**Kick-off: remote-controlled slope mower with its own winch**

A plant-hire firm needs a mower for road banks and solar parks, so that nobody has to walk or ride on the slope. Its hirers change weekly, have little training, and hit kerbs and stumps. The yard hoses machines down and changes blades, wheels and other wear parts with hand tools. We plan 300 a year.

Targets:
- Mow on banks of 3 in 4 (37°) unaided, and on 55° hanging on a rope. Rated line pull at least 3.1 kN, for banks 20 m long.
- Change direction on the bank without scarring the turf.
- Cut at least 1.0 m wide in every direction it mows, leaving no strip. Cutting height adjustable from the radio, at least from 100 to 125 mm.
- Travel at 7 km/h. Work two hours without refuelling or recharging, in air at 35 °C.
- Fit a trailer bed 1.85 m long and 1.6 m wide, rope stowed. Pass under solar panels 1.0 m above the ground. Weigh no more than 500 kg ready to work.
- Blade tips below 96.5 m/s, as ISO 5395 allows, and at rest within 5 s of switching off. Loss of radio, or the stop button, must stop the power and the blades and hold the machine where it stands.

The firm stocks 16 x 6.50-8 lugged tyres on rims with four bolts on a 100 mm circle; use them. Electrics are 12 V, as in its vans.

Works cost should stay under €14,000, with no more than €60,000 of dedicated tooling.

We are a medium-sized machinery maker with machining, sheet-metal, welding and coating departments. Regular suppliers offer castings, forgings, gears, heat treatment, plastics and rubber moulding, hydraulics and electronics.

---

## What the bank does to the machine

The 3.1 kN pull sets my design mass: 3,100 / (9.81 × sin 55°) = 386 kg; I use 387. For free slopes I size at 41°, beyond the 37° asked. There 387 × 9.81 × sin 41° = 2,490 N pulls downhill, or 126 N m at each of four wheels of 203 mm radius. On 55° the tyres would need a grip of tan 55° = 1.43, so the rope must carry the whole pull.

Across the bank I let the two lower wheels carry everything: 1,245 N sideways and 1,430 N square to the ground each.

## Choices that shape the layout

| Question | Chosen | Rejected, and why |
|---|---|---|
| Power | petrol engine | Battery: two hours at 12 kW is 24 kWh, about 160 kg at 150 Wh/kg, which would break the 500 kg limit |
| Changing direction | all four wheels swivel endlessly | Skid steering drags tyres sideways: 0.7 × 3,800 N × 0.56 m = 1.5 kN m scraped out of the turf |
| Steering | one motor, one chain | Four motors need four drivers and angle sensors, and can disagree |
| Wheel drive | shafts through hollow pivots | Wheel motors need rotary unions with eight pressure passages |
| Cut height | engine and blades move together | Moving only the blades 50 mm tilts a 445 mm belt span by 6° |

## Legs that turn without end

Each pivot is a 55 mm tube in two taper roller bearings. The side force bends it with about 680 N m, or 50 MPa at the lower bearing. Frame plate and arm cap, 40 mm apart, take this as a couple of about 17 kN, so the plate alone isn't bent.

A shaft inside the pivot drives bevel gears, then a 12:51 chain to the axle. At 240 N m the chain pulls 240 / 0.103 = 2.3 kN. No hose or wire enters a leg.

Turning all wheels on the spot needs roughly 0.7 × 3,800 N × 0.045 m = 120 N m, an estimate from the tyre's contact patch. The worm motor gives 150 N m rated and 260 peak through 28:13, and holds without a brake. Eccentric idlers set the legs parallel.

## Travel that also holds

The pump's 44 l/min turns two 50 cm³ motors at 440 rpm; through 51:12 that is 104 rpm, or 7.9 km/h. Each motor drives one side, with 370 N m rated and 480 peak at its two wheels; 41° needs 253. A flow divider stops a light uphill pair from spinning. Spring-applied brakes of 200 N m stand against 60 needed at each motor, or 520 × 12 / 51 = 122 where the lower pair holds a filled machine sideways on 37°.

## Four blades, no uncut strip

Mowing in any direction rules out blades in a row. Four 550 mm blades stand 340 mm to the sides and 445 mm fore and aft. Neighbouring centres are 560 mm apart, so tips clear by 10 mm. At the worst heading the circles still overlap by about 10 mm and cut 1,090 mm; straight ahead they cut 1,230 mm. Wear of 5 mm at each tip would use up that overlap, so a groove under the blade, 4 mm from each tip, shows when to change it: once the corner of the cutting edge has worn back level with the groove.

At 3,600 engine rpm the blades turn at 2,800. An electromagnetic clutch with a brake drives them by two V-belts.

Engine, blades and hood ride on four 25 mm posts. Two actuators give 5 kN against about 2.2 kN of weight, an estimate.

## A winch on the nose

Filled, the machine asks 437 × 9.81 × sin 55° = 3.5 kN of the rope. The outermost rope layer lies at a radius of 74.5 mm, where gears of 4:1 would give only 3.2 kN. With 71 and 14 teeth the drum's 304 N m rated gives 4.1 kN, a sixth above the need, as the weight is an estimate; the rope winds in a fifth slower for it. The relief valve is set at 110 bar, for 324 N m and 4.3 kN; at 140 bar it would allow 12 kN on the first layer of rope. The motor's brake holds 120 N m; 52 are needed. The 9 mm rope breaks at 40 kN. The rope hoop swings down into line with a forward pull, which would otherwise bend it over. Ribs carry the load from the winch's cheeks back into the deck.

## Liquids on 55°

The oil tank stays full; its level lies in a dome above, so the suction stays covered. A weighted strainer follows the petrol into the lowest corner.

## Pieces and processes at 300 a year

| Family | Material | Process and what it asks |
|---|---|---|
| Frame plate, caps, oil tank | aluminium 5052-H32 | laser, bend, weld; flat blanks |
| Steering heads, guide tubes | aluminium 6061-T6 | turned; seats bored after welding |
| Deck top, winch cheeks, casing backs | steel S355 | laser, bend, weld |
| Skirts, arches, engine bed | steel S235 | laser, roll or bend |
| Axles | 42CrMo4 | turned, quenched and tempered, ground |
| Spindles, pivots | C45 | turned |
| Bearing housings, eight per machine | aluminium 6061-T6 | turned; one design for axles and blades |
| Cowls, lower panels | ABS | thermoformed, since injection moulds of this size would break the tooling limit; 3 mm sheet, 3° draft on the cowls |
| Fuel tank | HDPE | rotomoulded; 4 mm wall, 18 mm edges |
| Guards, bars | stainless 304 | bent tube |

Engine, hydraulics, clutch, bevel gears, chains, actuators, receiver and wheels are bought.

## Hoses and leads between two moving halves

The main hoses to the travel motors lie in rolling loops. Their radius goes from 81 mm at the highest cut to 106 at the lowest; the hose allows 65. Leads have slack at the same gap. Key and stop button in series feed the run relay; without current the engine's magneto is earthed and the brakes shut.

## Building and mending it

Deck first, with spindles, engine and belts; then the frame with its legs is lowered over the posts. Winch, panels, blades, cowls and hood follow. A blade comes off with one M10 bolt, a wheel with four. With one 14 mm bed spacer out, a blade belt passes under that foot.

## Check against the brief

The model below still lacks the winch's level wind, the larger travel motors and pump, and wheels with enough bite for 37°; all three hold up its release.

| Target | Verdict |
|---|---|
| 37° unaided | brakes met; torque met when climbing nose first, missed at the motors' rating when climbing sideways, see below; grip missed at the 0.7 I reckon with, see below; climbing sideways, grip, tipping and engine lubrication to be tested |
| 55°, 3.1 kN | line pull met by calculation, 4.1 kN rated on an evenly wound drum against 3.5 kN filled; level wind missed, the engine's running at this tilt not shown, and the winch's strength at the relief valve to be checked, see below |
| 20 m bank | met, 25 m of rope |
| No turf scars | to be tested |
| 1.0 m cut, no strip | width met, 1,090 mm at the worst heading; the overlap there is only 10 mm with new blades, so strips with worn ones are to be tested; 5 mm off each tip uses it up, so a blade is changed once the corner of its cutting edge has worn back level with the groove 4 mm from its tip |
| 100 to 125 mm | met, 90 to 140 |
| 7 km/h | met by calculation, 7.9 |
| Two hours | 16 litres at an estimated 6 l/h; to be tested |
| 35 °C | cooler sheds 45 W/K × 40 K = 1.8 kW; the hydraulics' losses have to be worked out against that; to be tested |
| Trailer bed | met, 1,640 × 1,422 mm; under 1,580 wide with wheels at any angle |
| Under 1.0 m | met, 904 mm at the beacon, highest cut |
| 500 kg | about 437 kg filled, estimated; to be weighed |
| Tip speed | met, π × 0.55 × 2,800 / 60 = 81 m/s |
| Blades stop in 5 s | to be tested |
| Stop and hold | the circuit and spring brakes are there for it; to be tested; on 37° the tyres' grip is missed at 0.7, see below |
| Tyres, 12 V | met, 16 x 6.50-8 with four bolts on 100 mm; battery and alternator give 12 V |
| Hard use, hosing, hand tools | corner guards, sealed bearings and box; blades, belts and wheels unbolt; strength of guards, legs, blades and spindles against kerbs and stumps still to be calculated; hosing to be tested |
| Cost and tooling | not costed, so €14,000 and €60,000 stay open until parts, hours and tools are priced; served by one steering motor, two travel motors, shared housings, laser-cut sheet and thermoforming |

Weak spots:
- The pieces add up to about 417 kg dry, 8 % over my design mass. Filled, 37° bends the legs up to 7 % more than I sized them for. The axles bend to and fro with every turn, so fatigue at their shoulders must be worked out with this load before release.
- A bank of 3 in 4 needs a grip of 0.75, and I reckon with 0.7 on turf. The wheels need more bite, such as clip-on spikes that don't scar.
- Nothing shows yet that the engine's lubrication and carburettor work at 37° or 55°. Its maker has to state the tilt it bears; if that is less, another engine is needed.
- On the first layer of rope, at a radius of 34.5 mm, the winch's relief valve allows 324 / 0.0345 = 9,400 N. Before release, cheeks and ribs have to be checked for that pull, and the gears' teeth for 66 / 0.014 = 4,700 N at the pinion, whose wall between splines and tooth roots is only 11.5 - 8 = 3.5 mm and has to be checked with them.
- Climbing sideways on 37°, filled, the lower pair could need most of 437 × 9.81 × 0.6 × 0.203 = 520 N m; its motor is rated at 370 and peaks at 480. The travel motors must grow to at least 50 × 520 / 370 = 70 cm³, and the pump with them to keep 7 km/h; the load on engine, belts, bevel gears and chains has to be worked out.
- There is no level wind, so the rope must be watched as it winds in. Piled turns can slip and jolt the hanging machine, or draw a hand to the drum, so a level wind must be fitted; its room and weight at the nose have to be worked out.
- Steering on the spot also rolls each wheel by 12/51 of the angle, so the machine creeps. As each wheel stands 22 mm beside its pivot, it has to roll by 22/203 of the angle anyway; the control has to drive it back by the rest, 12/51 - 22/203 = 0.13 of the angle.
- Hydraulic oil is filled with the hood off.

design.py (build123d, millimetres) builds the pieces and their assembly, and ends with product, the parts list, where each made piece names the folder of its shop programs. Part 1 of 5:

FILE: design.py
"""Radio-controlled slope mower with four driven, endlessly steered wheels, four blades and a winch.

The winch end is the front (-y). A welded aluminium frame stands on the four legs. The deck, with engine and hood,
hangs from it on two actuators and is drawn at its highest cut. Pieces of a side are drawn for the front and turned
into place; pieces of a corner are drawn with +x along the diagonal.
"""

from functools import cache
from math import acos, asin, atan2, cos, degrees, dist, hypot, pi, radians, sin, sqrt, tan

from build123d import *


# Wheels and legs
PIVOT = 560                      # half the track and half the wheelbase
TYRE_R, TYRE_W, RIM_D, RIM_W = 203, 165, 203, 137
TYRE_OFFSET, LUGS, LUG_H = 22, 14, 17
WHEEL_PCD = 100                  # four M10 bolts
CASING_BACK, CASING_DEPTH, CASING_TOP = -70, 36, 507
BACK_T, CASING_WALL, CASING_T = 6, 3, 2
CROSS_Z = 460                    # height of the bevel gearbox's cross shaft
CASING_SHAPE = [(0, TYRE_R, 126), (-391, 258, 520), (-101, 340, 220), (40, 501, 6), (-49, 501, 6), (-155, 445, -100)]
BOSS_D, BOSS_LEVELS, TOP_BOSSES = 10, (120, 284, 441), (-40, 30)
GEARBOX_R, GEARBOX_TOP, GEARBOX_END = 45, 43, 50
GEARBOX_PCD, GEARBOX_COVER_PCD, PIVOT_PCD = 72, 77, 90
BEVEL_MODULE, BEVEL_TEETH, BEVEL_FRONT, BEVEL_BACK = 3, 20, 23, 50
CHAIN_PITCH, ROLLER_D, SPROCKET_W = 12.7, 8.5, 7             # chain 08B-1
SMALL_TEETH, LARGE_TEETH, LEG_CHAIN_X = 12, 51, -94.5
PAD_D, PAD_THROW = 44, 8                                     # eccentric chain pad
HOUSING_PCD, HOUSING_L, BEARING_SPAN = 82, 70, 48            # bearing housings of axles and spindles
AXLE_FILLET = 0.6                                            # at the shoulders, inside the corners of the bearings 6205
PIVOT_D, PIVOT_FOOT, PIVOT_TOP = 55, 503, 607
HEAD_D, HEAD_FOOT, HEAD_TOP, HEAD_LIP = 110, 515, 581, 586   # steering head
CONE_LEVELS = (523, 558)                                     # taper roller bearings
HEAD_LAND = (CONE_LEVELS[0] + 23, CONE_LEVELS[1])            # the shoulders of their cups

# Frame, steering and travel drive
FRAME_Z, FRAME_T, BEAM, BEAM_WALL = 535, 6, 35, 3
ARM_ANGLE, RING, CROSS_BEAM_R = 30, 415, 440                # the ring puts 103 whole links of chain from leg to leg
ARM_CAP_T, ARM_CAP_FROM, ARM_CAP_TO = 4, 570, 874            # along the diagonal
STEER_Z, STEER_TEETH, PINION_TEETH, IDLER_TEETH = 591.5, 28, 13, 18
IDLER_THROW, RACE_W, RACE_BORE, RACE_D = 10, 18, 35, 42      # eccentric bushes set the legs parallel and take up wear
STEER_DRIVE_Y, IDLER_SPREAD, STEER_BRACKET_Z = 328, 75, 612
MOTOR_X, MOTOR_BRACKET_Z, MOTOR_BOLTS, MOTOR_PILOT = 305, 598, 106.4, 82.55      # SAE A two-bolt flange
BELT_PITCH, LEG_PULLEY_TEETH, MOTOR_PULLEY_TEETH = 8, 32, 32                     # HTD 8M, 20 wide
PULLEY_L, BELT_LEVELS = 56, (622, 648)
POST, POST_D, GUIDE_D, GUIDE_BORE, GUIDE_FOOT, GUIDE_TOP = 370, 25, 65, 45, 365, 570
BUSH_D, BUSH_L, BUSH_DEPTH = 52, 30, 6
SOCKET_L, SOCKET_BORE = 30, POST_D + 0.3
ACTUATOR_R, LIFT, ACTUATOR_PINS = 440, 50, (305, 510)
OIL_TANK = (365, 483, 280, 392)                              # inner and outer wall, half length, floor
DOME_AT, DOME_SIZE, DOME_FOOT, DOME_TOP = (460, -100), (60, 120), 603, 760       # the oil level lies in this dome, so the tank under it is always full
DOME_R, RISER_Y, OIL_LEVEL = 4, (-65, -115), 641
COOLER_R, COOLER_SIZE, COOLER_Z, COOLER_BRACKET_T = 405, (200, 234, 45), 720, 5  # under the front right vent

# Corner guards and cowls
GUARD_AT, GUARD_R, GUARD_D, GUARD_LEG = 868, 86, 22, 35
COWL_PLAN = [(664, 152), (850, 84), (897, 48)]
COWL_RIDGE = [(664, 722), (780, 686), (897, 669)]
COWL_T, COWL_DRAFT, COWL_EDGE, COWL_STEP = 3, 3, 14, (800, 566)

# Hood
HOOD_TOP, HOOD_FOOT, HOOD_T, MESH_T = 856, 640, 2, 1.5
WAIST, WALL_R, WALL_ANGLE = 500, 740, 21                     # the sides are hollow arcs with straight ends
STRIP_TOP, STRIP_FOOT = (27, 97), (0, 70)                    # along the straight end
STRIP_TAB = (58, 84)                                         # welded under the corner flap
FLAP_AT, FLAP_ANGLE, FLAP_L, LIP = 600, 22, 71, 9
LID_D, VENT_FROM, VENT_TO, VENT_W, VENT_WINDOW = 440, 240, 580, 130, 92
LOUVRE_AT, LOUVRE_LEVELS = 636, (736, 761, 786)
CONSOLE_Y, CONSOLE_Z, CONSOLE_T = -410, 812, 3
BAND_FOOT, BAND_TOP, BAND_T, BAND_HALF = 576, 622, 2, 335
PANEL_T, PANEL_TOP, CLIP_Z, CLIP_AT = 3, 596, 389, 295
STAY = (332, 420)                                            # posts that carry the lower panels

# Deck
DECK_Z, DECK_T, DECK_R, BITE_R = 280, 3, 775, 245
NOSE_FOOT, SKIRT_FOOT, SKIRT_X, SKIRT_R, SKIRT_LEAN = 118, 125, 562, 1200, 30
BAR_D, BAR_R, BAR_ANGLE, BAR_TAB_ANGLE = 25, 800, 23.5, 20.5
SIDE_BAR_X, SIDE_BAR_Z, SIDE_BAR_R, SIDE_BAR_ANGLE = 669, 135, 2800, 6.5
CUT_HEIGHT, BLADE_L, BLADE_W, BLADE_T = 140, 550, 60, 5
SPINDLE_X, SPINDLE_Y = 340, 445                              # swath 2 x 340 + 550 = 1230
BLADE_PULLEY_D, CLUTCH_PULLEY_D, BLADE_BELT_LEVELS = 180, 140, (300, 320)        # SPA section
BED_Z, BED_T, BED_HALF, BED_GAP = 430, 6, 235, 14            # the belts pass through the gap under the feet
RIB_T, RIB_H, CROSS_RIB_Y, DOUBLER_T = 4, 45, 255, 8         # under the deck
PUMP_AT, CRANK_PULLEY_D, PUMP_PULLEY_D = (140, 200), 100, 120
RIBS, RIB_PITCH, RIB_DEPTH, RIB_ROOT, RIBBED_FOOT, RIBBED_W = 8, 3.56, 3.1, 0.9, 385, 31         # the pump's belt, section PK
PUMP_IDLER_D, PUMP_IDLER, PUMP_ARM_AT, BELT_BACK = 76, (14, 137), (10, 222), 2.5                 # on the slack span
TANK_SIZE, TANK_Y, TANK_FLOOR, TANK_WALL = (516, 218, 165), 379, 361, 4          # 16 litres

# Silencer, winch and beacon
SILENCER_AT, SHIELD_R, SHIELD_HALF, SHIELD_T = (-608, 507), 57, 292, 1
SHIELD_HOLE, SHIELD_PITCH, SHIELD_EARS, TAIL_PIPE_X = 27, 46, (74, 237), 230
WINCH_AT, CHEEK_X, CHEEK_T = (0, -697, 385), 84, 6
WINCH_MODULE, WINCH_GEAR_TEETH, WINCH_PINION_TEETH, WINCH_MOTOR_ANGLE = 2, 71, 14, -30
WINCH_BACKLASH, SPLINE = 0.15, (6, 13, 16, 3.5)              # ISO 14: splines, bore, outside, width
SPLINE_PLAY = 0.07                                           # at each flank: sliding fit H11/d10, centred on the ground bore
DRUM_D, DRUM_FLANGE_D, DRUM_FROM, DRUM_TO = 60, 166, -52, 76
CAP_D, CAP_L, CAP_PCD = 116, 48, 84
HOOP_D, HOOP_Y, HOOP_TOP, HOOP_FOOT, HOOP_R, ROPE_BARS = 25, -115, 311, -50, 55, (17, -20)
HOOP_SWING, HOOP_STOP_D, HOOP_STOP_ARM = 110, 12, 27.5       # its feet stop on two pins, with the eye 195 above the ground at the lowest cut
BEACON_AT, STALK_D, STALK_Z = (-634, STAY[0], 858), 18, 470

# Electrics
BOX_SIZE, BOX_AT, BOX_WALL, GLAND_PITCH, GLAND_Z = (260, 160, 60), (-385, 0, 440), 3, 19, 40
BOARD_SIZE, BOARD_T, BOARD_Z, PLUG_X, PLUG_H = (220, 146), 1.6, 10, 100, 7
BATTERY_SIZE, BATTERY_AT = (181, 76, 167), (-135, 198)


# Shapes and features that many pieces share

COARSE = {3: 0.5, 4: 0.7, 5: 0.8, 6: 1, 8: 1.25, 10: 1.5, 12: 1.75}
CLEAR = {3: 3.4, 4: 4.5, 5: 5.5, 6: 6.6, 8: 9, 10: 11, 12: 13.5}
RIVET_HOLE = 4.2                                                # for rivets of 4, with room for the coat
PORT_L = 12                                                     # hydraulic unions
SEAT_6205, SEAT_32011 = 51.98, 89.93                            # outer rings are pressed into aluminium
KEYS = {6: (6, 3.5, 2.8), 6.35: (6.35, 3.6, 3), 8: (7, 4, 3.3)}       # DIN 6885 and 1/4 inch, by width: height, depth in shaft and in hub
ON_FLOOR = (Align.CENTER, Align.CENTER, Align.MIN)
HANGING = (Align.CENTER, Align.CENTER, Align.MAX)
UP, DOWN, LEFT, RIGHT, FRONT, REAR = (0, 0, 1), (0, 0, -1), (-1, 0, 0), (1, 0, 0), (0, -1, 0), (0, 1, 0)
ALONG_X, FLIP = Rot(0, 90, 0), Rot(180, 0, 0)


def polar(radius, angle):
    return radius * cos(radians(angle)), radius * sin(radians(angle))


def facing(point, way=UP):
    """A place whose z axis points that way."""
    return Plane(origin=point, z_dir=way).location


def circle_of(diameter, count, start=45, z=0, way=UP):
    return [facing((*polar(diameter / 2, start + 360 / count * i), z), way) for i in range(count)]


def behind(places, depth):
    """Where the nuts of these screws sit."""
    return [place * Pos(0, 0, -depth) * FLIP for place in places]


def times(frames, places):
    return [frame * place for frame in frames for place in places]


def corners(points, shift=0.0):
    """For each inner point (x, y, radius) of a line: start, middle and end of its round, moved to the left by shift."""
    rounds = []
    for a, b, c in zip(points, points[1:], points[2:]):
        at, radius = Vector(b[:2]), b[2] if len(b) > 2 else 0
        into, out = (at - Vector(a[:2])).normalized(), (Vector(c[:2]) - at).normalized()
        turn, mean = atan2(into.cross(out).Z, into.dot(out)), (into + out).normalized()
        back, rise = radius * tan(abs(turn) / 2), radius * (1 / cos(turn / 2) - 1) * (1 if turn > 0 else -1)
        left = [Vector(-way.Y, way.X) for way in (into, mean, out)]
        three = [at - into * back + left[0] * shift, at + left[1] * (rise + shift), at + out * back + left[2] * shift]
        rounds.append(three if radius else [at])
    return rounds


def joined(rounds):
    """The face inside a row of corners and arcs, with straight lines between them."""
    edges = []
    for this, following in zip(rounds, rounds[1:] + rounds[:1]):
        edges += [Edge.make_three_point_arc(*this)] if len(this) == 3 else []
        edges += [Edge.make_line(this[-1], following[0])] if (this[-1] - following[0]).length > 1e-6 else []
    face = Face(Wire(edges))
    return face if face.normal_at().Z > 0 else -face


def outline(*points):
    """A polygon; a third number rounds that corner."""
    return joined(corners([points[-1], *points, points[0]]))


def both_sides(*points):
    """The points of an outline's right half, followed by their mirror images."""
    return [*points, *[(-x, *rest) for x, *rest in points[::-1] if x]]


def bent(points, t, radius):
    """Section of a bent sheet whose middle runs through the points; radius is the inside one."""
    line = [(x, y, radius + t / 2) for x, y in points]
    sides = []
    for shift in (t / 2, -t / 2):
        first, last = (Vector(points[1]) - Vector(points[0])).normalized(), (Vector(points[-1]) - Vector(points[-2])).normalized()
        ends = [[Vector(point) + Vector(-way.Y, way.X) * shift] for point, way in ((points[0], first), (points[-1], last))]
        sides.append([ends[0], *corners(line, shift), ends[1]])
    return joined(sides[0] + [three[::-1] for three in sides[1][::-1]])


def wraps(circles):
    """A line that runs anticlockwise round circles (x, y, radius; negative if it lies outside): the angles at which it meets and leaves each."""
    normals = [degrees(atan2(b[1] - a[1], b[0] - a[0]) + asin((a[2] - b[2]) / dist(a[:2], b[:2]))) - 90 for a, b in zip(circles, circles[1:] + circles[:1])]
    spans = []
    for circle, meet, leave in zip(circles, normals[-1:] + normals, normals):
        spans.append((meet, meet + (leave - meet) % 360) if circle[2] > 0 else (meet, meet - (meet - leave) % 360))
    return spans


def loop(circles, grow=0.0):
    """The face inside that line, grown all round."""
    return joined([[Vector(x, y) + Vector(polar(r + grow, angle)) for angle in (meet, (meet + leave) / 2, leave)]
                   for (x, y, r), (meet, leave) in zip(circles, wraps(circles))])


def flange(a, b, inside, t, angle, radius, length, taper=0.0, carrying=()):
    """A bend and a flat on the edge a-b of a sheet. inside is the normal of the face that a and b lie on; the flat leaves along (b - a) x inside."""
    a, b, inside = Vector(a), Vector(b), Vector(inside).normalized()
    along = (b - a).normalized()
    out, hinge = along.cross(inside) * length, Axis(a + inside * radius, -along)
    bend = Solid.revolve(Face(Wire.make_polygon([a, b, b - inside * t, a - inside * t])), angle, hinge)
    flat = Solid.extrude(Face(Wire.make_polygon([a, b, b + out - along * taper, a + out + along * taper])), inside * -t)
    return [bend, *[solid.rotate(hinge, angle) for solid in (flat, *carrying)]]


def turned(outside, bore=None, edge=0.5):
    """Half section of a turned piece, from (z, diameter, z, diameter, ..., z) outside and inside; its edges are broken."""
    def stairs(steps):
        return [(steps[i] / 2, steps[i + j]) for i in range(1, len(steps), 2) for j in (-1, 1)]
    points = stairs(outside) + stairs(bore or (outside[0], 0, outside[-1]))[::-1]
    broken = []
    for a, b, c in zip(points[-1:] + points, points, points[1:] + points[:1]):
        into, out = Vector(b) - Vector(a), Vector(c) - Vector(b)
        if edge and b[0] and into.cross(out).Z > 0 and min(into.length, out.length) > 2 * edge:
            broken += [tuple(Vector(b) - into.normalized() * edge)[:2], tuple(Vector(b) + out.normalized() * edge)[:2]]
        else:
            broken.append(b)
    return Plane.XZ * outline(*broken)


def drill(places, diameter, depth, mode=Mode.SUBTRACT):
    """A hole at each place, against its z axis."""
    with Locations(*[place * Pos(0, 0, 1) for place in places]):
        Cylinder(diameter / 2, depth + 1, align=HANGING, mode=mode)


def tap(places, size, depth):
    """A blind thread at each place, with the core hole and the drill's point below it."""
    core, floor = (size - COARSE[size]) / 2, depth + 3 * COARSE[size]
    section = Plane.XZ * outline((0, 0), (size / 2, 0), (size / 2, -depth), (core, -depth), (core, -floor), (0, -floor - core * tan(radians(31))))
    add([place * Solid.revolve(section, 360, Axis.Z) for place in places], mode=Mode.SUBTRACT)


def key_seat(diameter, z, width):
    """Where the key of a shaft along z lies: on the floor of its seat, facing +x."""
    return Plane(origin=(diameter / 2 - KEYS[width][1], 0, z), x_dir=UP, z_dir=RIGHT).location


def mill_seat(diameter, z, width, length, turn=0):
    with BuildSketch(mode=Mode.PRIVATE) as slot:
        SlotOverall(length, width)
    extrude(Rot(0, 0, turn) * key_seat(diameter, z, width) * slot.sketch, width, mode=Mode.SUBTRACT)


def opposed(middle, length):
    """Two key seats that face apart, each as (middle, length, angle)."""
    return [(middle, length, 0), (middle, length, 180)]


def in_seats(diameter, width, seats):
    return [Rot(0, 0, turn) * key_seat(diameter, z, width) for z, _, turn in seats]


def broach_keyway(bore, width, z0, z1, count=1):
    with Locations((0, 0, z0)), PolarLocations(0, count):
        Box(bore / 2 + KEYS[width][2], width, z1 - z0, align=(Align.MIN, Align.CENTER, Align.MIN), mode=Mode.SUBTRACT)


def block(x0, x1, y0, y1, z0, z1, radius=0, mode=Mode.ADD):
    """A box between its faces, its upright edges rounded."""
    extrude(Pos(0, 0, z0) * outline((x0, y0, radius), (x1, y0, radius), (x1, y1, radius), (x0, y1, radius)), z1 - z0, mode=mode)


def stud(places, diameter, length):
    """A round boss at each place, along its z axis."""
    with Locations(*places):
        Cylinder(diameter / 2, length, align=ON_FLOOR)


def ring(outer, inner):
    return Face(Wire.make_circle(outer / 2), [Wire.make_circle(inner / 2)])


def disc(diameter):
    return Face(Wire.make_circle(diameter / 2))


def slot(length, width):
    return loop([((width - length) / 2, 0, width / 2), ((length - width) / 2, 0, width / 2)])


def pierce(faces, depth=30):
    """Cuts these faces through whatever lies within depth on either side of them."""
    add([Solid.extrude(face.translate(face.normal_at() * -depth), face.normal_at() * 2 * depth) for face in faces], mode=Mode.SUBTRACT)


def mirrored(piece, plane):
    with BuildPart() as part:
        add(piece)
        mirror(about=plane, mode=Mode.REPLACE)
    return part.part


SIDES = [Rot(0, 0, 90 * k) for k in range(4)]                   # front, right, rear, left
DIAGONALS = [Rot(0, 0, 90 * k - 135) for k in range(4)]         # front left, front right, rear right, rear left
PIVOTS = [(-PIVOT, -PIVOT), (PIVOT, -PIVOT), (PIVOT, PIVOT), (-PIVOT, PIVOT)]
LEGS = [Pos(x, y, 0) for x, y in PIVOTS]
PIVOT_R, POST_R, FRAME_TOP, UNDER_DECK = PIVOT * sqrt(2), POST * sqrt(2), FRAME_Z + FRAME_T, DECK_Z - DECK_T


# Hood

WALL_CENTRE, UNDER_HOOD = -WAIST - WALL_R, HOOD_TOP - HOOD_T
WALL_END = Plane(origin=Vector(0, WALL_CENTRE) + Vector(polar(WALL_R, 90 - WALL_ANGLE)), x_dir=(*polar(1, -WALL_ANGLE), 0), z_dir=(*polar(1, -90 - WALL_ANGLE), 0))
FLAP = Plane(DIAGONALS[1] * Pos(FLAP_AT, 0, UNDER_HOOD - 3) * Rot(0, FLAP_ANGLE, 0) * Pos(0, 0, 3))          # underside of the front right corner flap


def on_wall(x, z, out=0.0):
    """A place on the arc of the front side, facing outward."""
    radius = WALL_R - out
    y = sqrt(radius ** 2 - x ** 2)
    return Plane(origin=(x, WALL_CENTRE + y, z), x_dir=(y, -x, 0), z_dir=(-x, -y, 0)).location


def on_ends(s, z, out=0.0):
    """The two places at s along the straight ends of the front side."""
    (x, y, _), (nx, ny, _) = WALL_END.from_local_coords((s, z, out)), WALL_END.z_dir
    return [facing((hand * x, y, z), (hand * nx, ny, 0)) for hand in (1, -1)]


def wall_section(t, length):
    """Plan of a sheet that lies behind the side's face, with straight ends of that length."""
    x, y, _ = WALL_END.from_local_coords((length, 0, -t / 2))
    return bent([(-x, y), (0, WALL_CENTRE + (WALL_R + t / 2) / cos(radians(WALL_ANGLE))), (x, y)], t, WALL_R)


def trim_ends(*points):
    """Cuts this outline out of both straight ends."""
    face = WALL_END * outline(*points)
    pierce([face, face.mirror(Plane.YZ)], 10)


def strip_edge(z):
    return STRIP_FOOT[0] + (STRIP_TOP[0] - STRIP_FOOT[0]) * (z - HOOD_FOOT) / (UNDER_HOOD - HOOD_FOOT)


def under_flap(s):
    """Height of the corner flap's underside above the point s of a strip."""
    x, y, _ = WALL_END.from_local_coords((s, 0, HOOD_T))
    return UNDER_HOOD - max((x - y) / sqrt(2) - FLAP_AT - 0.5, 0) * tan(radians(FLAP_ANGLE))


def strip_rivets(*levels):
    return [place for z in levels for place in on_ends(strip_edge(z) + 15, z, HOOD_T)]


STRIP_RIVETS, LOUVRE_RIVETS = strip_rivets(660), strip_rivets(745, 808)
VENT_STUDS = [Pos(x, y, HOOD_TOP + MESH_T) for x in (VENT_FROM + 35, VENT_TO - 12) for y in (14 - VENT_W, VENT_W - 14)]
LID_STUDS = circle_of(LID_D - 20, 4, 0, HOOD_TOP + MESH_T)
CONSOLE_RIVETS = [Pos(x, CONSOLE_Y + y, HOOD_TOP) for x in (-100, 100) for y in (-22, 22)]
STOP_BUTTON, KEY_SWITCH = Pos(-40, CONSOLE_Y, CONSOLE_Z), Pos(35, CONSOLE_Y, CONSOLE_Z)


def make_hood_top():
    end = WALL_END.from_local_coords((0, 0, HOOD_T))
    corner = end + WALL_END.x_dir * ((FLAP_AT * sqrt(2) - end.X + end.Y) / (WALL_END.x_dir.X - WALL_END.x_dir.Y))
    apex = WALL_CENTRE + (WALL_R - HOOD_T) / cos(radians(WALL_ANGLE))
    side = [(-corner.X, corner.Y), (0, apex, WALL_R - HOOD_T), (corner.X, corner.Y)]
    points = [(*tuple(Vector(x, y).rotate(Axis.Z, 90 * k))[:2], *radius) for k in range(4) for x, y, *radius in side]
    half, taper = -(corner.X + corner.Y) / sqrt(2), FLAP_L * cos(radians(FLAP_ANGLE)) * tan(radians(45 - WALL_ANGLE))
    lip = flange((FLAP_AT + FLAP_L, half - taper, UNDER_HOOD), (FLAP_AT + FLAP_L, taper - half, UNDER_HOOD), DOWN, HOOD_T, 90 - FLAP_ANGLE, 3, LIP)
    flap = flange((FLAP_AT, half, UNDER_HOOD), (FLAP_AT, -half, UNDER_HOOD), DOWN, HOOD_T, FLAP_ANGLE, 3, FLAP_L, taper, lip)
    window = outline((VENT_FROM + 25, -VENT_WINDOW, 15), (POST_R - 35, -VENT_WINDOW, 15), (POST_R - 35, VENT_WINDOW, 15), (VENT_FROM + 25, VENT_WINDOW, 15))
    with BuildPart() as part:
        extrude(Pos(0, 0, UNDER_HOOD) * outline(*points), HOOD_T)
        add([place * solid for place in DIAGONALS for solid in flap])
        pierce([Pos(0, 0, HOOD_TOP) * face for face in (disc(LID_D - 44), Pos(0, CONSOLE_Y) * slot(150, 60), *[place * window for place in DIAGONALS])], 5)
        drill([place * Pos(POST_R, 0, HOOD_TOP) for place in DIAGONALS], CLEAR[10], 5)
        drill([place * one for place in DIAGONALS for one in VENT_STUDS] + LID_STUDS, 8, 6)
        drill(CONSOLE_RIVETS, RIVET_HOLE, 6)
    return part.part


def make_hood_lid():
    with BuildPart() as part:
        extrude(Pos(0, 0, HOOD_TOP) * disc(LID_D), MESH_T)
        drill(LID_STUDS, CLEAR[5], 3)
    return part.part


def make_hood_vent():
    half = [(VENT_W + 12, VENT_FROM - 20, 6), (VENT_W - 40, 380, 300), (VENT_W, VENT_TO, 6), (28, VENT_TO, 6), (28, POST_R - 24, 20)]
    with BuildPart() as part:
        extrude(Pos(0, 0, HOOD_TOP) * Rot(0, 0, -90) * outline(*both_sides((0, VENT_FROM + 22, 150), *half)), MESH_T)
        pierce([Pos(x, y, HOOD_TOP) * outline((0, -24), (3, -24), (3, 24), (0, 24)) for x in range(VENT_FROM + 36, 480, 10) for y in (-54, 0, 54)], 5)
        drill(VENT_STUDS, CLEAR[5], 3)
    return part.part


def tab_root(s):
    """The point of a strip's inner face at which its tab starts to bend."""
    hinge = WALL_END.from_local_coords((s, 0, -2)) - FLAP.origin
    return s, -(2 + HOOD_T + hinge.dot(FLAP.z_dir)) / FLAP.z_dir.Z


def make_right_strip():
    top, foot = Vector(STRIP_TOP[1], under_flap(STRIP_TOP[1])), Vector(STRIP_FOOT[1], HOOD_FOOT)
    with BuildPart() as part:
        extrude(WALL_END * outline((STRIP_FOOT[0], HOOD_FOOT), tuple(foot)[:2], tuple(top)[:2], (STRIP_TOP[0], under_flap(STRIP_TOP[0]))), HOOD_T)
        a, b = (WALL_END.from_local_coords(point) for point in (top + (foot - top) * 0.09, foot))
        add(flange(a, b, -WALL_END.z_dir, HOOD_T, 45 + WALL_ANGLE, 2, 9))
        roots = [tab_root(s) for s in (STRIP_TAB[0] - 2, STRIP_TAB[1] + 2)]
        pierce([WALL_END * outline(*roots, *[(s + 4, z + 10) for s, z in roots[::-1]])], 3)
        a, b = (WALL_END.from_local_coords(tab_root(s)) for s in STRIP_TAB)
        add(flange(a, b, -WALL_END.z_dir, HOOD_T, degrees(acos(FLAP.z_dir.dot(WALL_END.z_dir))), 2, 24))
        drill((STRIP_RIVETS + LOUVRE_RIVETS)[::2], RIVET_HOLE, 3)
    return part.part


def make_left_strip():
    return mirrored(make_right_strip(), Plane.YZ)


def make_hood_mesh():
    opening = outline((-26, -1.5), (26, -1.5), (26, 1.5), (-26, 1.5))
    with BuildPart() as part:
        extrude(Pos(0, 0, HOOD_FOOT) * wall_section(MESH_T, 70), UNDER_HOOD - 0.3 - HOOD_FOOT)
        trim_ends((STRIP_FOOT[0] + 28, HOOD_FOOT), (STRIP_TOP[0] + 25, under_flap(STRIP_TOP[0] + 25) - 0.5), (STRIP_TOP[0] - 2, UNDER_HOOD), (80, UNDER_HOOD), (80, HOOD_FOOT))
        pierce([on_wall(58 * column, z) * opening for z in range(HOOD_FOOT + 20, UNDER_HOOD - 20, 11) for column in range(-4, 5)], 5)
        drill(STRIP_RIVETS + LOUVRE_RIVETS, RIVET_HOLE, 6)
    return part.part


def make_louvre():
    inside = -MESH_T - MESH_T / 2
    root, way = (Vector(v).rotate(Axis.Z, 45) for v in (WALL_END.from_local_coords((14, 0, inside)), WALL_END.x_dir))
    corner = root + way * ((LOUVRE_AT - root.X) / way.X)
    with BuildPart() as part:
        extrude(Pos(0, 0, LOUVRE_LEVELS[0] - 8) * bent([(root.X, root.Y), (corner.X, corner.Y), (corner.X, -corner.Y), (root.X, -root.Y)], MESH_T, 2), 92)
        pierce([Plane.YZ.offset(LOUVRE_AT) * Pos(0, z + 9) * slot(-2 * corner.Y - 24, 18) for z in LOUVRE_LEVELS], 3)
        drill([Rot(0, 0, 45) * place for place in LOUVRE_RIVETS[::2]] + [Rot(0, 0, 135) * place for place in LOUVRE_RIVETS[1::2]], RIVET_HOLE, 7)
    return part.part


def make_console():
    """Carries the stop button and the key switch under the hand hole"""
    top, floor = UNDER_HOOD - CONSOLE_T / 2, CONSOLE_Z - CONSOLE_T / 2
    with BuildPart() as part:
        extrude(Plane.XZ.offset(-CONSOLE_Y) * bent([(-112, top), (-82, top), (-82, floor), (82, floor), (82, top), (112, top)], CONSOLE_T, 3), 35, both=True)
        drill([STOP_BUTTON, KEY_SWITCH], 22.5, 5)
        drill(CONSOLE_RIVETS, RIVET_HOLE, 7)
    return part.part


# Cowls and corner guards

COWL_SIDE = (Vector(COWL_PLAN[1]) - Vector(COWL_PLAN[0])).normalized()


def cowl_flank(hand):
    """The plane of a cowl's flank: x runs along it, y up, z outward."""
    normal = Vector(-COWL_SIDE.Y, hand * COWL_SIDE.X) * cos(radians(COWL_DRAFT)) + Vector(0, 0, sin(radians(COWL_DRAFT)))
    return Plane(origin=(COWL_PLAN[0][0], hand * COWL_PLAN[0][1], FRAME_Z), x_dir=(-hand * COWL_SIDE.X, -COWL_SIDE.Y, 0), z_dir=normal)


COWL_TABS = [cowl_flank(hand).location * Pos(-hand * 70, 22, -COWL_T) for hand in (1, -1)]
TAB_HOLES = [Pos(x, 2, 0) for x in (-35, 35)]
COWL_SCREWS = [tab * hole * Pos(0, 0, COWL_T + 0.05) for tab in COWL_TABS for hole in TAB_HOLES]
GUARD_SCREWS = [Pos(PIVOT_R + x, y, FRAME_TOP) for x, y in ((-60, -30), (-60, 30), (64, -22), (64, 22))]


@cache
def cowl_body(inset):
    """The cowl as a solid, smaller by inset, running on past its open end and its rim."""
    drop, slope = 20, tan(radians(COWL_DRAFT))
    root = tuple(Vector(COWL_PLAN[0]) - COWL_SIDE * 50)[:2]
    ridge = Edge.make_three_point_arc(*[Vector(x, 0, z) for x, z in COWL_RIDGE])
    with BuildPart() as part:
        with BuildSketch(Plane.XY.offset(FRAME_Z - drop)):
            Polygon(*[(x, -y) for x, y in (root, *COWL_PLAN[1:])], *COWL_PLAN[:0:-1], root, align=None)
            offset(amount=drop * slope - inset / cos(radians(COWL_DRAFT)), kind=Kind.INTERSECTION)
        extrude(amount=250, taper=COWL_DRAFT)
        with Locations(facing(ridge.arc_center, REAR)):
            Cylinder(ridge.radius + inset, 500, mode=Mode.SUBTRACT)
        fillet([edge for edge in part.edges() if edge.bounding_box().size.Z > 100], 2 * COWL_EDGE - inset)
        fillet(part.faces().sort_by(Axis.Z)[-1].edges(), COWL_EDGE - inset)
    return part.part


def make_cowl():
    with BuildPart() as part:
        add(cowl_body(0))
        block(COWL_PLAN[0][0], 950, -200, 200, FRAME_Z, 800, mode=Mode.INTERSECT)
        add(cowl_body(COWL_T), mode=Mode.SUBTRACT)
        block(COWL_STEP[0], 950, -200, 200, 500, COWL_STEP[1], mode=Mode.SUBTRACT)
        drill(COWL_SCREWS, 6.5, 5)
    return part.part


def make_cowl_tab():
    with BuildPart() as part:
        extrude(outline((-45, -15.5), (45, -15.5), (45, 12, 6), (-45, 12, 6)), -FRAME_T)
        drill(TAB_HOLES, 5, 8)
    return part.part


def make_guard():
    with BuildPart() as part:
        with BuildLine():
            Line((-GUARD_LEG, -GUARD_R), (0, -GUARD_R))
            ThreePointArc((0, -GUARD_R), (GUARD_R, 0), (0, GUARD_R))
            Line((0, GUARD_R), (-GUARD_LEG, GUARD_R))
        sweep(Plane.YZ.offset(-GUARD_LEG) * Pos(-GUARD_R, 0) * ring(GUARD_D, GUARD_D - 4))
    return part.part


def make_guard_plate():
    half = [(40, PIVOT_R - 72, 10), (GUARD_R + 11, PIVOT_R - 5, 20), (GUARD_R + 11, GUARD_AT, 5), (GUARD_R - 14, GUARD_AT, 5), (36, GUARD_AT + 8, 10)]
    with BuildPart() as part:
        extrude(Pos(0, 0, FRAME_Z) * Rot(0, 0, -90) * outline(*both_sides(*half)), -FRAME_T)
        drill([Pos(PIVOT_R, 0, FRAME_Z)], HEAD_D + 3, 8)
        block(PIVOT_R - 80, PIVOT_R, -10, 10, FRAME_Z - FRAME_T, FRAME_Z, mode=Mode.SUBTRACT)
        drill(GUARD_SCREWS, 6, 14)
    return part.part


# Lower panels and the front portal

PANEL_EDGE = [(280, 312), (335, 304, 200), (430, 311, 200), (560, 331, 100), (PANEL_TOP, 331)]                       # height, half width
VENT_SLOT, SERVICE_WINDOW = (92, 7), (15, 495, 135)      # the window: across, height, diameter
LAMPS, LAMP_D = [(208, 351), (226, 355), (244, 361)], 8   # in the left panel: across, height
BAND_RIVETS = [on_wall(x, 586) for x in (-300, -100, 100, 300)]
SHIELD_SCREWS = [on_wall(hand * x, 586, SHIELD_T + 0.1) for x in SHIELD_EARS for hand in (1, -1)]
PORTAL_T, PORTAL_END, PORTAL_BAR = 2.5, 74, (356, 390)
PORTAL_SCREWS = [Pos(hand * x, y, DECK_Z + PORTAL_T) for x, y, _ in [WALL_END.from_local_coords((24, 0, 22))] for hand in (1, -1)]
SCALE_TICK, SCALE_LEVELS = (66, 70), range(580, 580 + LIFT + 1, 10)
SCALE_RIVETS = [on_ends(60, z, 1.5)[0] for z in (583, 598)]


def panel_face_at(x, z):
    """How far the outside of a lower panel lies from the middle: hollow at the top like the hood, round at the foot like the deck."""
    def ease(low, high):
        f = min(max((z - low) / (high - low), 0), 1)
        return f ** 3 * (10 - 15 * f + 6 * f * f)

    def sag(u):
        return radius - sqrt(radius ** 2 - u ** 2)
    radius = WALL_R + BAND_T + 0.1
    top = WAIST - BAND_T - 0.1
    middle = top + 76 * (1 - ease(130, 590))
    edge = 502 + (top + sag(CLIP_AT) - 502) * ease(CLIP_Z + 6, 590) + 6 * (1 - ease(250, CLIP_Z - 6))
    return middle + (edge - middle) * sag(x) / sag(CLIP_AT)


@cache
def panel_face():
    face = Face.make_surface_from_array_of_points([[(x, -panel_face_at(x, z), z) for x in range(-360, 361, 40)] for z in range(260, 621, 10)], tol=0.01, min_deg=3, max_deg=5)
    return face if face.normal_at().Y < 0 else -face


def on_panel(x, z):
    slope = (panel_face_at(x + 1, z) - panel_face_at(x - 1, z)) / 2
    return facing((x, -panel_face_at(x, z), z), (-slope, -1, 0))


def on_panel_square(x, z):
    """Like on_panel, where the panel leans as well."""
    slopes = [(panel_face_at(x + dx, z + dz) - panel_face_at(x - dx, z - dz)) / 2 for dx, dz in ((1, 0), (0, 1))]
    return facing((x, -panel_face_at(x, z), z), (-slopes[0], -1, -slopes[1]))


def panel_outline():
    notches = [point for x in (40, 120, 200) for point in ((x - 18, DECK_Z), (x - 10, DECK_Z + 12, 8), (x + 10, DECK_Z + 12, 8), (x + 18, DECK_Z))]
    return both_sides(*notches, *[(x, z, *radius) for z, x, *radius in PANEL_EDGE])


def panel_slots(window):
    slots = [((VENT_SLOT[0] + 14) * column, z) for z in range(385, 550, 20) for column in range(-2, 3)]
    return [(x, z) for x, z in slots if not window or hypot(max(abs(x - window[0]) - VENT_SLOT[0] / 2, 0), z - window[1]) > window[2] / 2 + 12]


def lower_panel(window=None, lamps=()):
    cuts = [Pos(x, z) * slot(*VENT_SLOT) for x, z in panel_slots(window)] + ([Pos(window[:2]) * disc(window[2])] if window else [])
    with BuildPart() as part:
        thicken(panel_face(), -PANEL_T, clean=False)
        extrude(Plane.XZ * Face(outline(*panel_outline()).outer_wire(), [cut.outer_wire() for cut in cuts]), 700, dir=FRONT, clean=False, mode=Mode.INTERSECT)
        drill(BAND_RIVETS, RIVET_HOLE, 8)
        drill([on_panel(hand * CLIP_AT, CLIP_Z) for hand in (1, -1)], 6.5, 6)
        if lamps:
            drill([on_panel_square(*lamp) for lamp in lamps], LAMP_D, 6)
    return part.part


def make_lower_panel():
    return lower_panel()


def make_service_panel():
    return lower_panel(SERVICE_WINDOW)


def make_lamp_panel():
    return lower_panel(lamps=LAMPS)


def make_status_lamp():
    """Its barb snaps behind the panel."""
    r, back = LAMP_D / 2, -PANEL_T - 0.5
    with BuildPart() as part:
        revolve(Plane.XZ * outline((0, -22), (r - 0.5, -22), (r - 0.5, back - 4), (r + 0.15, back - 0.3), (r - 0.1, back), (r - 0.1, 0), (r + 1.5, 0), (r + 1.5, 3, 2.5), (0, 3)), Axis.Z)
    return part.part


def make_panel_band():
    half = degrees(asin(BAND_HALF / WALL_R))
    with BuildPart() as part:
        section = Plane.YZ * outline((WALL_R, BAND_FOOT), (WALL_R + BAND_T, BAND_FOOT), (WALL_R + BAND_T, BAND_TOP), (WALL_R, BAND_TOP))
        revolve(Pos(0, WALL_CENTRE) * Rot(0, 0, -half) * section, Axis((0, WALL_CENTRE, 0), UP), 2 * half)
        drill(BAND_RIVETS, RIVET_HOLE, 4)
    return part.part


def make_portal():
    foot = DECK_Z + PORTAL_T + 3
    with BuildPart() as part:
        extrude(Pos(0, 0, foot) * wall_section(PORTAL_T, PORTAL_END), 606 - foot)
        trim_ends((44, foot), (44, 420), (PORTAL_END, 575), (PORTAL_END + 5, 575), (PORTAL_END + 5, foot))
        arc = outline((0, WALL_CENTRE), *[tuple(place.position)[:2] for place in on_ends(0, 0, -60)])
        extrude(arc, PORTAL_BAR[0], mode=Mode.SUBTRACT)
        extrude(Pos(0, 0, PORTAL_BAR[1]) * arc, 570 - PORTAL_BAR[1], mode=Mode.SUBTRACT)
        trim_ends((-2, foot), (1, foot), (1, PORTAL_BAR[0]), (-2, PORTAL_BAR[0]))
        trim_ends((-2, PORTAL_BAR[1]), (1, PORTAL_BAR[1]), (1, 405), (14, 412, 12), (42, 570, 8), (-2, 570))
        feet = flange(WALL_END.from_local_coords((4, foot, 0)), WALL_END.from_local_coords((44, foot, 0)), WALL_END.z_dir, PORTAL_T, 90, 3, 32)
        add(feet + [solid.mirror(Plane.YZ) for solid in feet])
        drill(PORTAL_SCREWS + SILENCER_STAYS, CLEAR[8], 4)
        drill(SHIELD_SCREWS + PORTAL_CLIP_SCREWS, CLEAR[6], 6)
        drill(SCALE_RIVETS, RIVET_HOLE, 6)
    return part.part


def make_height_scale():
    with BuildPart() as part:
        extrude(WALL_END * outline((53, 576), (71, 576), (71, 634), (53, 634)), 1.5)
        for z in SCALE_LEVELS:
            extrude(WALL_END.offset(1.5) * Pos(sum(SCALE_TICK) / 2, z) * slot(SCALE_TICK[1] - SCALE_TICK[0], 0.2), -0.3, mode=Mode.SUBTRACT)
        drill(SCALE_RIVETS, RIVET_HOLE, 3)
    return part.part


STAY_D, STAY_TOP, CLIP_T, CLIP_W, PAD_T = 20, 485, 2.5, 24, 2
STAYS = [Pos(hand * STAY[0], -STAY[1], DECK_Z) * Rot(0, 0, 90 - 90 * hand) for hand in (1, -1)]
PANEL_CLIP_SCREWS = [on_panel(hand * CLIP_AT, CLIP_Z) * Pos(0, 0, PAD_T + CLIP_T) for hand in (1, -1)]
PORTAL_CLIP_SCREWS = on_ends(28, CLIP_Z, CLIP_T)
STAY_SCREW = facing((STAY_D / 2 + CLIP_T, 0, CLIP_Z - DECK_Z), RIGHT)
CLIPS = [Pos(0, 0, CLIP_Z) * Rot(0, turn, 0) for turn in (0, 180)]


def make_stay():
    with BuildPart() as part:
        revolve(turned((0, STAY_D, STAY_TOP - DECK_Z)), Axis.Z)
        tap([FLIP], 10, 22)
        drill([STAY_SCREW], 6, STAY_D + 5)
    return part.part


def clip(screw):
    """The bright strap from a stay round the edge of a panel."""
    (x, y, _), (nx, ny, _), side = (screw * Pos(0, 0, -CLIP_T / 2)).position, Plane(screw).z_dir, STAY[0] + STAY_D / 2 + CLIP_T / 2
    with BuildPart() as part:
        extrude(bent([(side, 12 - STAY[1]), (side, y - (side - x) * nx / ny), (x + 12 * ny, y - 12 * nx)], CLIP_T, 3), CLIP_W / 2, both=True)
        drill([Pos(0, 0, -CLIP_Z) * place for place in (screw, STAYS[0] * STAY_SCREW)], CLEAR[6], 4)
    return part.part


def make_panel_clip():
    return clip(PANEL_CLIP_SCREWS[0])


def make_portal_clip():
    return clip(PORTAL_CLIP_SCREWS[0])


# Deck

SKIRT_NORMAL = Vector(cos(radians(SKIRT_LEAN)), 0, sin(radians(SKIRT_LEAN)))
SKIRT_AXIS = Plane(origin=Vector(SKIRT_X, 0, UNDER_DECK) - SKIRT_NORMAL * SKIRT_R, x_dir=SKIRT_NORMAL, z_dir=(-SKIRT_NORMAL.Z, 0, SKIRT_NORMAL.X))
NOSE_ANGLE = 45 - degrees(acos((DECK_R ** 2 + PIVOT_R ** 2 - BITE_R ** 2) / (2 * DECK_R * PIVOT_R)))
ENDS = SIDES[::2]
BAR_Z, TAB_T = DECK_Z - BAR_D / 2, 3
BAR_TABS = [Rot(0, 0, angle) * Pos(0, -BAR_R, DECK_Z) for angle in (-BAR_TAB_ANGLE, 0, BAR_TAB_ANGLE)]
BAR_TAB_HOLES = [Pos(x, 52, TAB_T) for x in (-16, 16)]
CURTAIN_T, WINDOW_TOP = 4, 246
CURTAIN_SCREWS = [Rot(0, 0, angle) * facing((0, -DECK_R, 254), FRONT) for angle in (-23, -11.5, 0, 11.5, 23)]


def on_skirt(y, z):
    """A place on the right skirt: x level, z outward."""
    normal = SKIRT_NORMAL * sqrt(1 - (y / SKIRT_R) ** 2) + Vector(0, y / SKIRT_R, 0)
    point = SKIRT_AXIS.origin + normal * SKIRT_R
    point += SKIRT_AXIS.z_dir * ((z - point.Z) / SKIRT_AXIS.z_dir.Z)
    return Plane(origin=point, x_dir=Vector(UP).cross(normal), z_dir=normal)


SIDE_TAB_Y, SIDE_TAB_Z, SIDE_TAB_T = 170, 178, 5
SIDE_TABS = [Plane(origin=at.origin, x_dir=(at.z_dir.X, at.z_dir.Y, 0), z_dir=UP).location for at in (on_skirt(y, SIDE_TAB_Z) for y in (-SIDE_TAB_Y, SIDE_TAB_Y))]
SIDE_TAB_SCREWS = [on_skirt(y, SIDE_TAB_Z).offset(SIDE_TAB_T).location for y in (-SIDE_TAB_Y, SIDE_TAB_Y)]


def round_face(solid):
    return solid.faces().filter_by(GeomType.CYLINDER).sort_by(SortBy.AREA)[-1]


def skirt_cylinder(radius):
    return Solid.make_cylinder(radius, 3000, Plane(origin=SKIRT_AXIS.origin - SKIRT_AXIS.z_dir * 1500, x_dir=-SKIRT_NORMAL, z_dir=SKIRT_AXIS.z_dir))


def arc_strip(radius, t, half, z0, z1):
    """A strip rolled about the machine's middle, across the front."""
    revolve(Rot(0, 0, -90 - half) * (Plane.XZ * outline((radius - t, z0), (radius, z0), (radius, z1), (radius - t, z1))), Axis.Z, 2 * half)


def make_deck_top():
    edge = [tuple(on_skirt(y, UNDER_DECK).origin)[:2] for y in (-400, 0, 400)]
    with BuildPart() as part:
        with BuildSketch(Plane.XY.offset(UNDER_DECK)):
            Circle(DECK_R)
            Rectangle(800, 2 * DECK_R + 10, mode=Mode.INTERSECT)
            add(joined([[Vector(point) for point in edge], [-Vector(point) for point in edge]]))
            with Locations(*PIVOTS):
                Circle(BITE_R, mode=Mode.SUBTRACT)
        extrude(amount=DECK_T)
        pierce([Pos(place.position.X, place.position.Y, DECK_Z) * disc(d) for d, places in deck_holes() for place in places], 5)
    return part.part


def make_nose():
    window = outline((-308, NOSE_FOOT - 5), (308, NOSE_FOOT - 5), (285, WINDOW_TOP, 30), (-285, WINDOW_TOP, 30))
    with BuildPart() as part:
        face = round_face(Solid.make_cylinder(DECK_R, UNDER_DECK - NOSE_FOOT, Plane(origin=(0, 0, NOSE_FOOT), x_dir=(*polar(1, -90 - NOSE_ANGLE), 0), z_dir=UP), 2 * NOSE_ANGLE))
        thicken(face.cut(Solid.extrude(Plane.XZ * window, (0, -900, 0))), -DECK_T)
        drill(CURTAIN_SCREWS, CLEAR[6], 5)
    return part.part


def make_skirt():
    keep = Solid.make_box(400, 800, UNDER_DECK - SKIRT_FOOT, Plane(origin=(400, -400, SKIRT_FOOT)))
    bites = [Solid.make_cylinder(BITE_R - 1, 400, Plane(origin=(PIVOT, y, 0))) for y in (-PIVOT, PIVOT)]
    with BuildPart() as part:
        thicken((round_face(skirt_cylinder(SKIRT_R)) & keep).cut(*bites).faces().sort_by(SortBy.AREA)[-1], -DECK_T)
        pierce([on_skirt(y, 212) * slot(115, 14) for y in (-195, 195)], 10)
        drill(SIDE_TAB_SCREWS, CLEAR[8], 10)
    return part.part


def make_right_arch():
    """The wall round the front right wheel."""
    with BuildPart() as part:
        face = round_face(Solid.make_cylinder(BITE_R, UNDER_DECK - SKIRT_FOOT, Plane(origin=(PIVOT, -PIVOT, SKIRT_FOOT))))
        face = (face & skirt_cylinder(SKIRT_R - DECK_T - 0.1)) & Solid.make_cylinder(DECK_R - DECK_T - 0.4, 400)
        thicken(face.faces()[0], DECK_T)
    return part.part


def make_left_arch():
    return mirrored(make_right_arch(), Plane.YZ)


def bowed_tube(radius, half):
    with BuildPart() as part:
        revolve(Rot(0, 0, -half) * (Plane.XZ * Pos(radius, 0) * ring(BAR_D, BAR_D - 4)), Axis.Z, 2 * half)
    return part.part


def make_end_bar():
    return bowed_tube(BAR_R, BAR_ANGLE)


def make_side_bar():
    return bowed_tube(SIDE_BAR_R, SIDE_BAR_ANGLE)


def make_bar_tab():
    with BuildPart() as part:
        extrude(outline(*both_sides((22, -3, 3), (22, 30, 10), (30, 50, 10), (22, 66, 8), (0, 58, 10))), TAB_T)
        drill(BAR_TAB_HOLES, CLEAR[6], 4)
    return part.part


def make_side_tab():
    at = on_skirt(SIDE_TAB_Y, SIDE_TAB_Z).z_dir
    normal = Vector(hypot(at.X, at.Y), at.Z)
    slope, level = Vector(-normal.Y, normal.X), SIDE_BAR_Z + BAR_D / 2 + SIDE_TAB_T / 2 - SIDE_TAB_Z
    top = normal * (SIDE_TAB_T / 2) + slope * 16
    knee = top + slope * ((level - top.Y) / slope.Y)
    with BuildPart() as part:
        extrude(Plane.XZ * bent([(top.X, top.Y), (knee.X, knee.Y), (62, level)], SIDE_TAB_T, 5), 16, both=True)
        drill([facing(Vector(normal.X, 0, normal.Y) * SIDE_TAB_T, (normal.X, 0, normal.Y))], CLEAR[8], 6)
    return part.part


def make_cross_rib():
    ends = [(on_skirt(CROSS_RIB_Y + RIB_T / 2, z).origin.X - DECK_T - 1, z) for z in (UNDER_DECK - RIB_H, UNDER_DECK)]
    with BuildPart() as part:
        extrude(Plane.XZ * outline(*both_sides(*ends)), RIB_T / 2, both=True)
    return part.part


def make_winch_rib():
    """Carries a cheek's load back to the cross rib"""
    with BuildPart() as part:
        root, tip, foot = -CROSS_RIB_Y - RIB_T / 2, 23 - DECK_R, UNDER_DECK - RIB_H
        extrude(Plane.YZ * outline((root, UNDER_DECK), (tip, UNDER_DECK), (tip, foot, 20), (root, foot)), RIB_T / 2, both=True)
    return part.part


def make_winch_pad():
    """Takes the bolts of a cheek"""
    with BuildPart() as part:
        block(CHEEK_X + CHEEK_T / 2 + RIB_T / 2 - WINCH_BOLT_X, 18, -48, 48, 0, DOUBLER_T, 2)
        drill(WINCH_PAD_HOLES, 8, DOUBLER_T + 1)
    return part.part

def make_corner_plate():
    """Backs a post and two stays, and on two corners an actuator's lug"""
    with BuildPart() as part:
        extrude(Pos(0, 0, UNDER_DECK) * Rot(0, 0, -90) * outline(*both_sides((30, 410, 10), (85, 505, 10), (85, 575))), DOUBLER_T, dir=DOWN)
        drill([Pos(PIVOT_R, 0, UNDER_DECK)], 2 * (BITE_R + DECK_T + 0.4), DOUBLER_T + 1)
        drill([Pos(POST_R, 0, UNDER_DECK)], CLEAR[12], DOUBLER_T + 1)
        drill([Rot(0, 0, -45) * Pos(x, y, UNDER_DECK) for x, y in (STAY, STAY[::-1])], CLEAR[10], DOUBLER_T + 1)
    return part.part


def make_curtain():
    with BuildPart() as part:
        arc_strip(DECK_R - DECK_T, CURTAIN_T, 24.5, 95, 266)
        pierce([Rot(0, 0, 4.6 * k) * (Plane.XZ.offset(DECK_R) * outline((-2, 90), (2, 90), (2, 236), (-2, 236))) for k in range(-4, 5)], 12)
        drill(CURTAIN_SCREWS, CLEAR[6], 10)
    return part.part


def make_curtain_strip():
    with BuildPart() as part:
        arc_strip(DECK_R - DECK_T - CURTAIN_T, 6, 24.2, 244, 266)
        drill(CURTAIN_SCREWS, 6, 16)
    return part.part


# Silencer shield

SHIELD_AXIS = Pos(0, *SILENCER_AT)
TAIL_PIPE = Rot(20, 0, 0) * facing((TAIL_PIPE_X, 0, 0), FRONT)


def make_shield():
    def round_it(x, angle):
        return SHIELD_AXIS * Rot(angle, 0, 0) * Plane.XZ.offset(SHIELD_R).location * Pos(x, 0)
    top, back = SILENCER_AT[1] + SHIELD_R, SILENCER_AT[0] + 28
    holes = [round_it(x, angle) * disc(SHIELD_HOLE) for row, angle in enumerate((-44, -12, 20, 52)) for column in range(12 - row % 2)
             for x in [SHIELD_PITCH * (column - 5.5 + row % 2 / 2)] if abs(x - TAIL_PIPE_X) > (55, 0)[row in (0, 3)] or row == 1 and x < TAIL_PIPE_X - 20]
    with BuildPart() as part:
        face = round_face(Solid.make_cylinder(SHIELD_R, 2 * SHIELD_HALF, Plane(origin=(-SHIELD_HALF, *SILENCER_AT), x_dir=UP, z_dir=RIGHT), 180))
        holes.append(round_it(TAIL_PIPE_X, 17) * slot(76, 42))
        thicken(face.cut(*[Solid.extrude(hole.translate(hole.normal_at()), hole.normal_at() * -12) for hole in holes]), -SHIELD_T)
        block(-SHIELD_HALF, SHIELD_HALF, SILENCER_AT[0], back, top - 2 * SHIELD_R, top - 2 * SHIELD_R + SHIELD_T)
        block(-SHIELD_HALF, SHIELD_HALF, SILENCER_AT[0], back, top - SHIELD_T, top)
        for screw in SHIELD_SCREWS:
            a, b = (tuple((screw * Pos(x, 0, 2)).position)[:2] for x in (10, -10))
            extrude(Pos(0, 0, top) * outline(a, b, (b[0], back), (a[0], back)), -SHIELD_T)
            add(flange((*a, top), (*b, top), UP, SHIELD_T, 90, 2, screw.position.Z - top - 2))
            extrude(screw * disc(20), -SHIELD_T)
        drill(SHIELD_SCREWS, CLEAR[6], 2)
    return part.part


def make_shield_end():
    radius = SHIELD_R - SHIELD_T
    with BuildPart() as part:
        extrude(joined([[Vector(0, radius), Vector(-radius, 0), Vector(0, -radius)], [Vector(28, -radius)], [Vector(28, radius)]]), SHIELD_T)
        pierce([outline((-36, -24, 22), (18, -24, 6), (18, 24, 6), (-36, 24, 22))], 3)
    return part.part


# Winch, drawn about the drum's axis

WINCH = Pos(*WINCH_AT)
WINCH_MOTOR_AT = polar(WINCH_MODULE * (WINCH_GEAR_TEETH + WINCH_PINION_TEETH) / 2, WINCH_MOTOR_ANGLE)
CHEEK_OUT, WINCH_FLOOR = CHEEK_X + CHEEK_T, DECK_Z - WINCH_AT[2]
SLEEVE_D, SLEEVE_L, ROPE_D, UPPER_BAR_D = 14, HOOP_D + 1, 9, 20
HOOP_X, WINCH_EYE, EYE_HOLE = CHEEK_OUT + SLEEVE_L / 2, (-14, 99), 15
WINCH_BOLT_X, WINCH_BOLT_Y, WINCH_BOLT_PITCH = 111, 32, 56
WINCH_PAD_HOLES = [Pos(0, hand * WINCH_BOLT_PITCH / 2, DOUBLER_T) for hand in (1, -1)]
WINCH_FEET = [Pos(hand * WINCH_BOLT_X, WINCH_BOLT_Y + y * WINCH_BOLT_PITCH / 2, WINCH_FLOOR + CHEEK_T) for hand in (1, -1) for y in (-1, 1)]
CAP_HOLES = circle_of(CAP_PCD, 3, 60)
CAPS = [Plane(origin=(hand * CHEEK_OUT, 0, 0), x_dir=(0, *WINCH_MOTOR_AT), z_dir=(hand, 0, 0)).location for hand in (1, -1)]
WINCH_MOTOR = Pos(-CHEEK_OUT, *WINCH_MOTOR_AT) * ALONG_X
WINCH_MOTOR_HOLES = circle_of(45, 3, 30)
SCALLOP_R = 52
HOOP_STOP = Vector(HOOP_Y, ROPE_BARS[1]) + Vector((HOOP_D + HOOP_STOP_D) / 2, -HOOP_STOP_ARM).rotate(Axis.Z, HOOP_SWING)
HOOP_STOPS = [facing((hand * CHEEK_OUT, HOOP_STOP.X, HOOP_STOP.Y), (hand, 0, 0)) for hand in (1, -1)]
CHEEK_HOLE, CHEEK_HOLE_D = (72, 14), 25


def winch_cheek():
    """The hoop swings on the lower rope bar; upright, its upper bar lies in the hollow of the nose."""
    foot = WINCH_FLOOR + CHEEK_T + 10
    shape = [(0, 0, 90), (HOOP_Y + 18, ROPE_BARS[0] + 15, 8), (HOOP_Y - 1, ROPE_BARS[0], -UPPER_BAR_D / 2 - 1), (HOOP_Y, ROPE_BARS[1], 16), (-30, foot + 10, 10), (75, foot + 10, 10), (55, -10, 55)]
    with BuildPart() as part:
        with BuildSketch(Plane.YZ.offset(CHEEK_X)):
            add(loop(shape))
            with Locations(WINCH_EYE):
                Circle(15)
                Circle(EYE_HOLE / 2, mode=Mode.SUBTRACT)
            with Locations(CHEEK_HOLE):
                Circle(CHEEK_HOLE_D / 2, mode=Mode.SUBTRACT)
        extrude(amount=CHEEK_T)
        add(flange((CHEEK_OUT, -30, foot), (CHEEK_OUT, 75, foot), RIGHT, CHEEK_T, 90, 10, 27))
        drill(CAPS[:1], 62, 8)
        drill([CAPS[0] * hole for hole in CAP_HOLES], CLEAR[6], 8)
        drill([facing((CHEEK_OUT, HOOP_Y, ROPE_BARS[1]), RIGHT)], CLEAR[8], 8)
        drill(HOOP_STOPS[:1], 10.2, 8)
        drill(WINCH_FEET[:2], CLEAR[8], 8)
    return part.part


def make_right_cheek():
    with BuildPart() as part:
        add(winch_cheek())
        pierce([Plane.YZ.offset(CHEEK_X) * outline((30, -74, 6), (80, -74, 6), (90, -30, 6), (56, -30, 6))], 8)
    return part.part


def make_left_cheek():
    with BuildPart() as part:
        add(mirrored(winch_cheek(), Plane.YZ))
        drill([WINCH_MOTOR * Pos(0, 0, CHEEK_T)], 32, 8)
        drill([WINCH_MOTOR * Pos(0, 0, CHEEK_T) * hole for hole in WINCH_MOTOR_HOLES], CLEAR[6], 8)
    return part.part


def make_gear_guard():
    shape = [(0, 0, 87), (*WINCH_MOTOR_AT, 31)]
    with BuildPart() as part:
        extrude(Plane.YZ.offset(-CHEEK_X) * (loop(shape) - loop(shape, -1.5)), 31)
        pierce([Plane.YZ * Rot(0, 0, wraps(shape)[1][0]) * Pos(86, 0) * outline((-5, 8), (5, 8), (5, 40), (-5, 40))], 100)
    return part.part


def make_winch_cap():
    """Seat for a bearing 6205."""
    with BuildPart() as part:
        revolve(turned((-3, 61.8, 0, CAP_D, CAP_L), (-3, SEAT_6205, 12, 44, 16, 0, CAP_L)), Axis.Z)
        drill([Pos(hypot(*WINCH_MOTOR_AT), 0, CAP_L)], 2 * SCALLOP_R, CAP_L + 5)
        tap([hole * FLIP for hole in CAP_HOLES], 6, 14)
    return part.part


def make_hoop():
    with BuildPart() as part:
        with BuildLine(Plane.XZ):
            FilletPolyline((-HOOP_X, HOOP_FOOT), (-HOOP_X, HOOP_TOP), (HOOP_X, HOOP_TOP), (HOOP_X, HOOP_FOOT), radius=HOOP_R)
        sweep(Pos(-HOOP_X, 0, HOOP_FOOT) * ring(HOOP_D, HOOP_D - 4))
        drill([facing((HOOP_X + HOOP_D, 0, z), RIGHT) for z in ROPE_BARS], SLEEVE_D + 0.5, 2 * (HOOP_X + HOOP_D))
        drill([Pos(0, 0, HOOP_TOP + HOOP_D)], 16, 2 * HOOP_D)
    return part.part


def make_rope_eye():
    """Its mouth flares, so that a sideways pull doesn't chafe the rope."""
    bore = ROPE_D / 2 + 1.5
    with BuildPart() as part:
        revolve(turned((-HOOP_D - 2, 15.9, 0, 28, 8), (-HOOP_D - 2, 2 * bore, 8), 0.8), Axis.Z)
        revolve(Plane.XZ * outline((0, 0), (bore, 0), (bore + 1.2, 4.5), (bore + 4.5, 8), (0, 8)), Axis.Z, mode=Mode.SUBTRACT)
    return part.part


def make_hoop_sleeve():
    """Takes a bolt's clamp past the hoop's hollow tube"""
    return spacer(SLEEVE_D, 8.5, SLEEVE_L)


def make_hoop_stop():
    with BuildPart() as part:
        revolve(turned((1 - CHEEK_T, 10, 0, HOOP_STOP_D, 20)), Axis.Z)
    return part.part


def make_cheek_plug():
    """Snaps into the hole through which the gears are greased."""
    r, back = CHEEK_HOLE_D / 2, -CHEEK_T - 0.2
    with BuildPart() as part:
        revolve(Plane.XZ * outline((0, 0), (r - 1.3, 0), (r - 1.3, back - 2), (r - 0.4, back - 2), (r + 0.4, back - 0.4), (r - 0.1, back), (r - 0.1, 0), (r + 1.5, 0), (r + 1.5, 1.5, 1), (0, 1.5)), Axis.Z)
    return part.part


def rope_bar(diameter, half):
    with BuildPart() as part:
        revolve(turned((-half, diameter, half)), Axis.Z)
        tap([Pos(0, 0, half), Pos(0, 0, -half) * FLIP], 8, 20)
    return part.part


def make_upper_rope_bar():
    return rope_bar(UPPER_BAR_D, CHEEK_OUT)


def make_lower_rope_bar():
    return rope_bar(14, CHEEK_X)
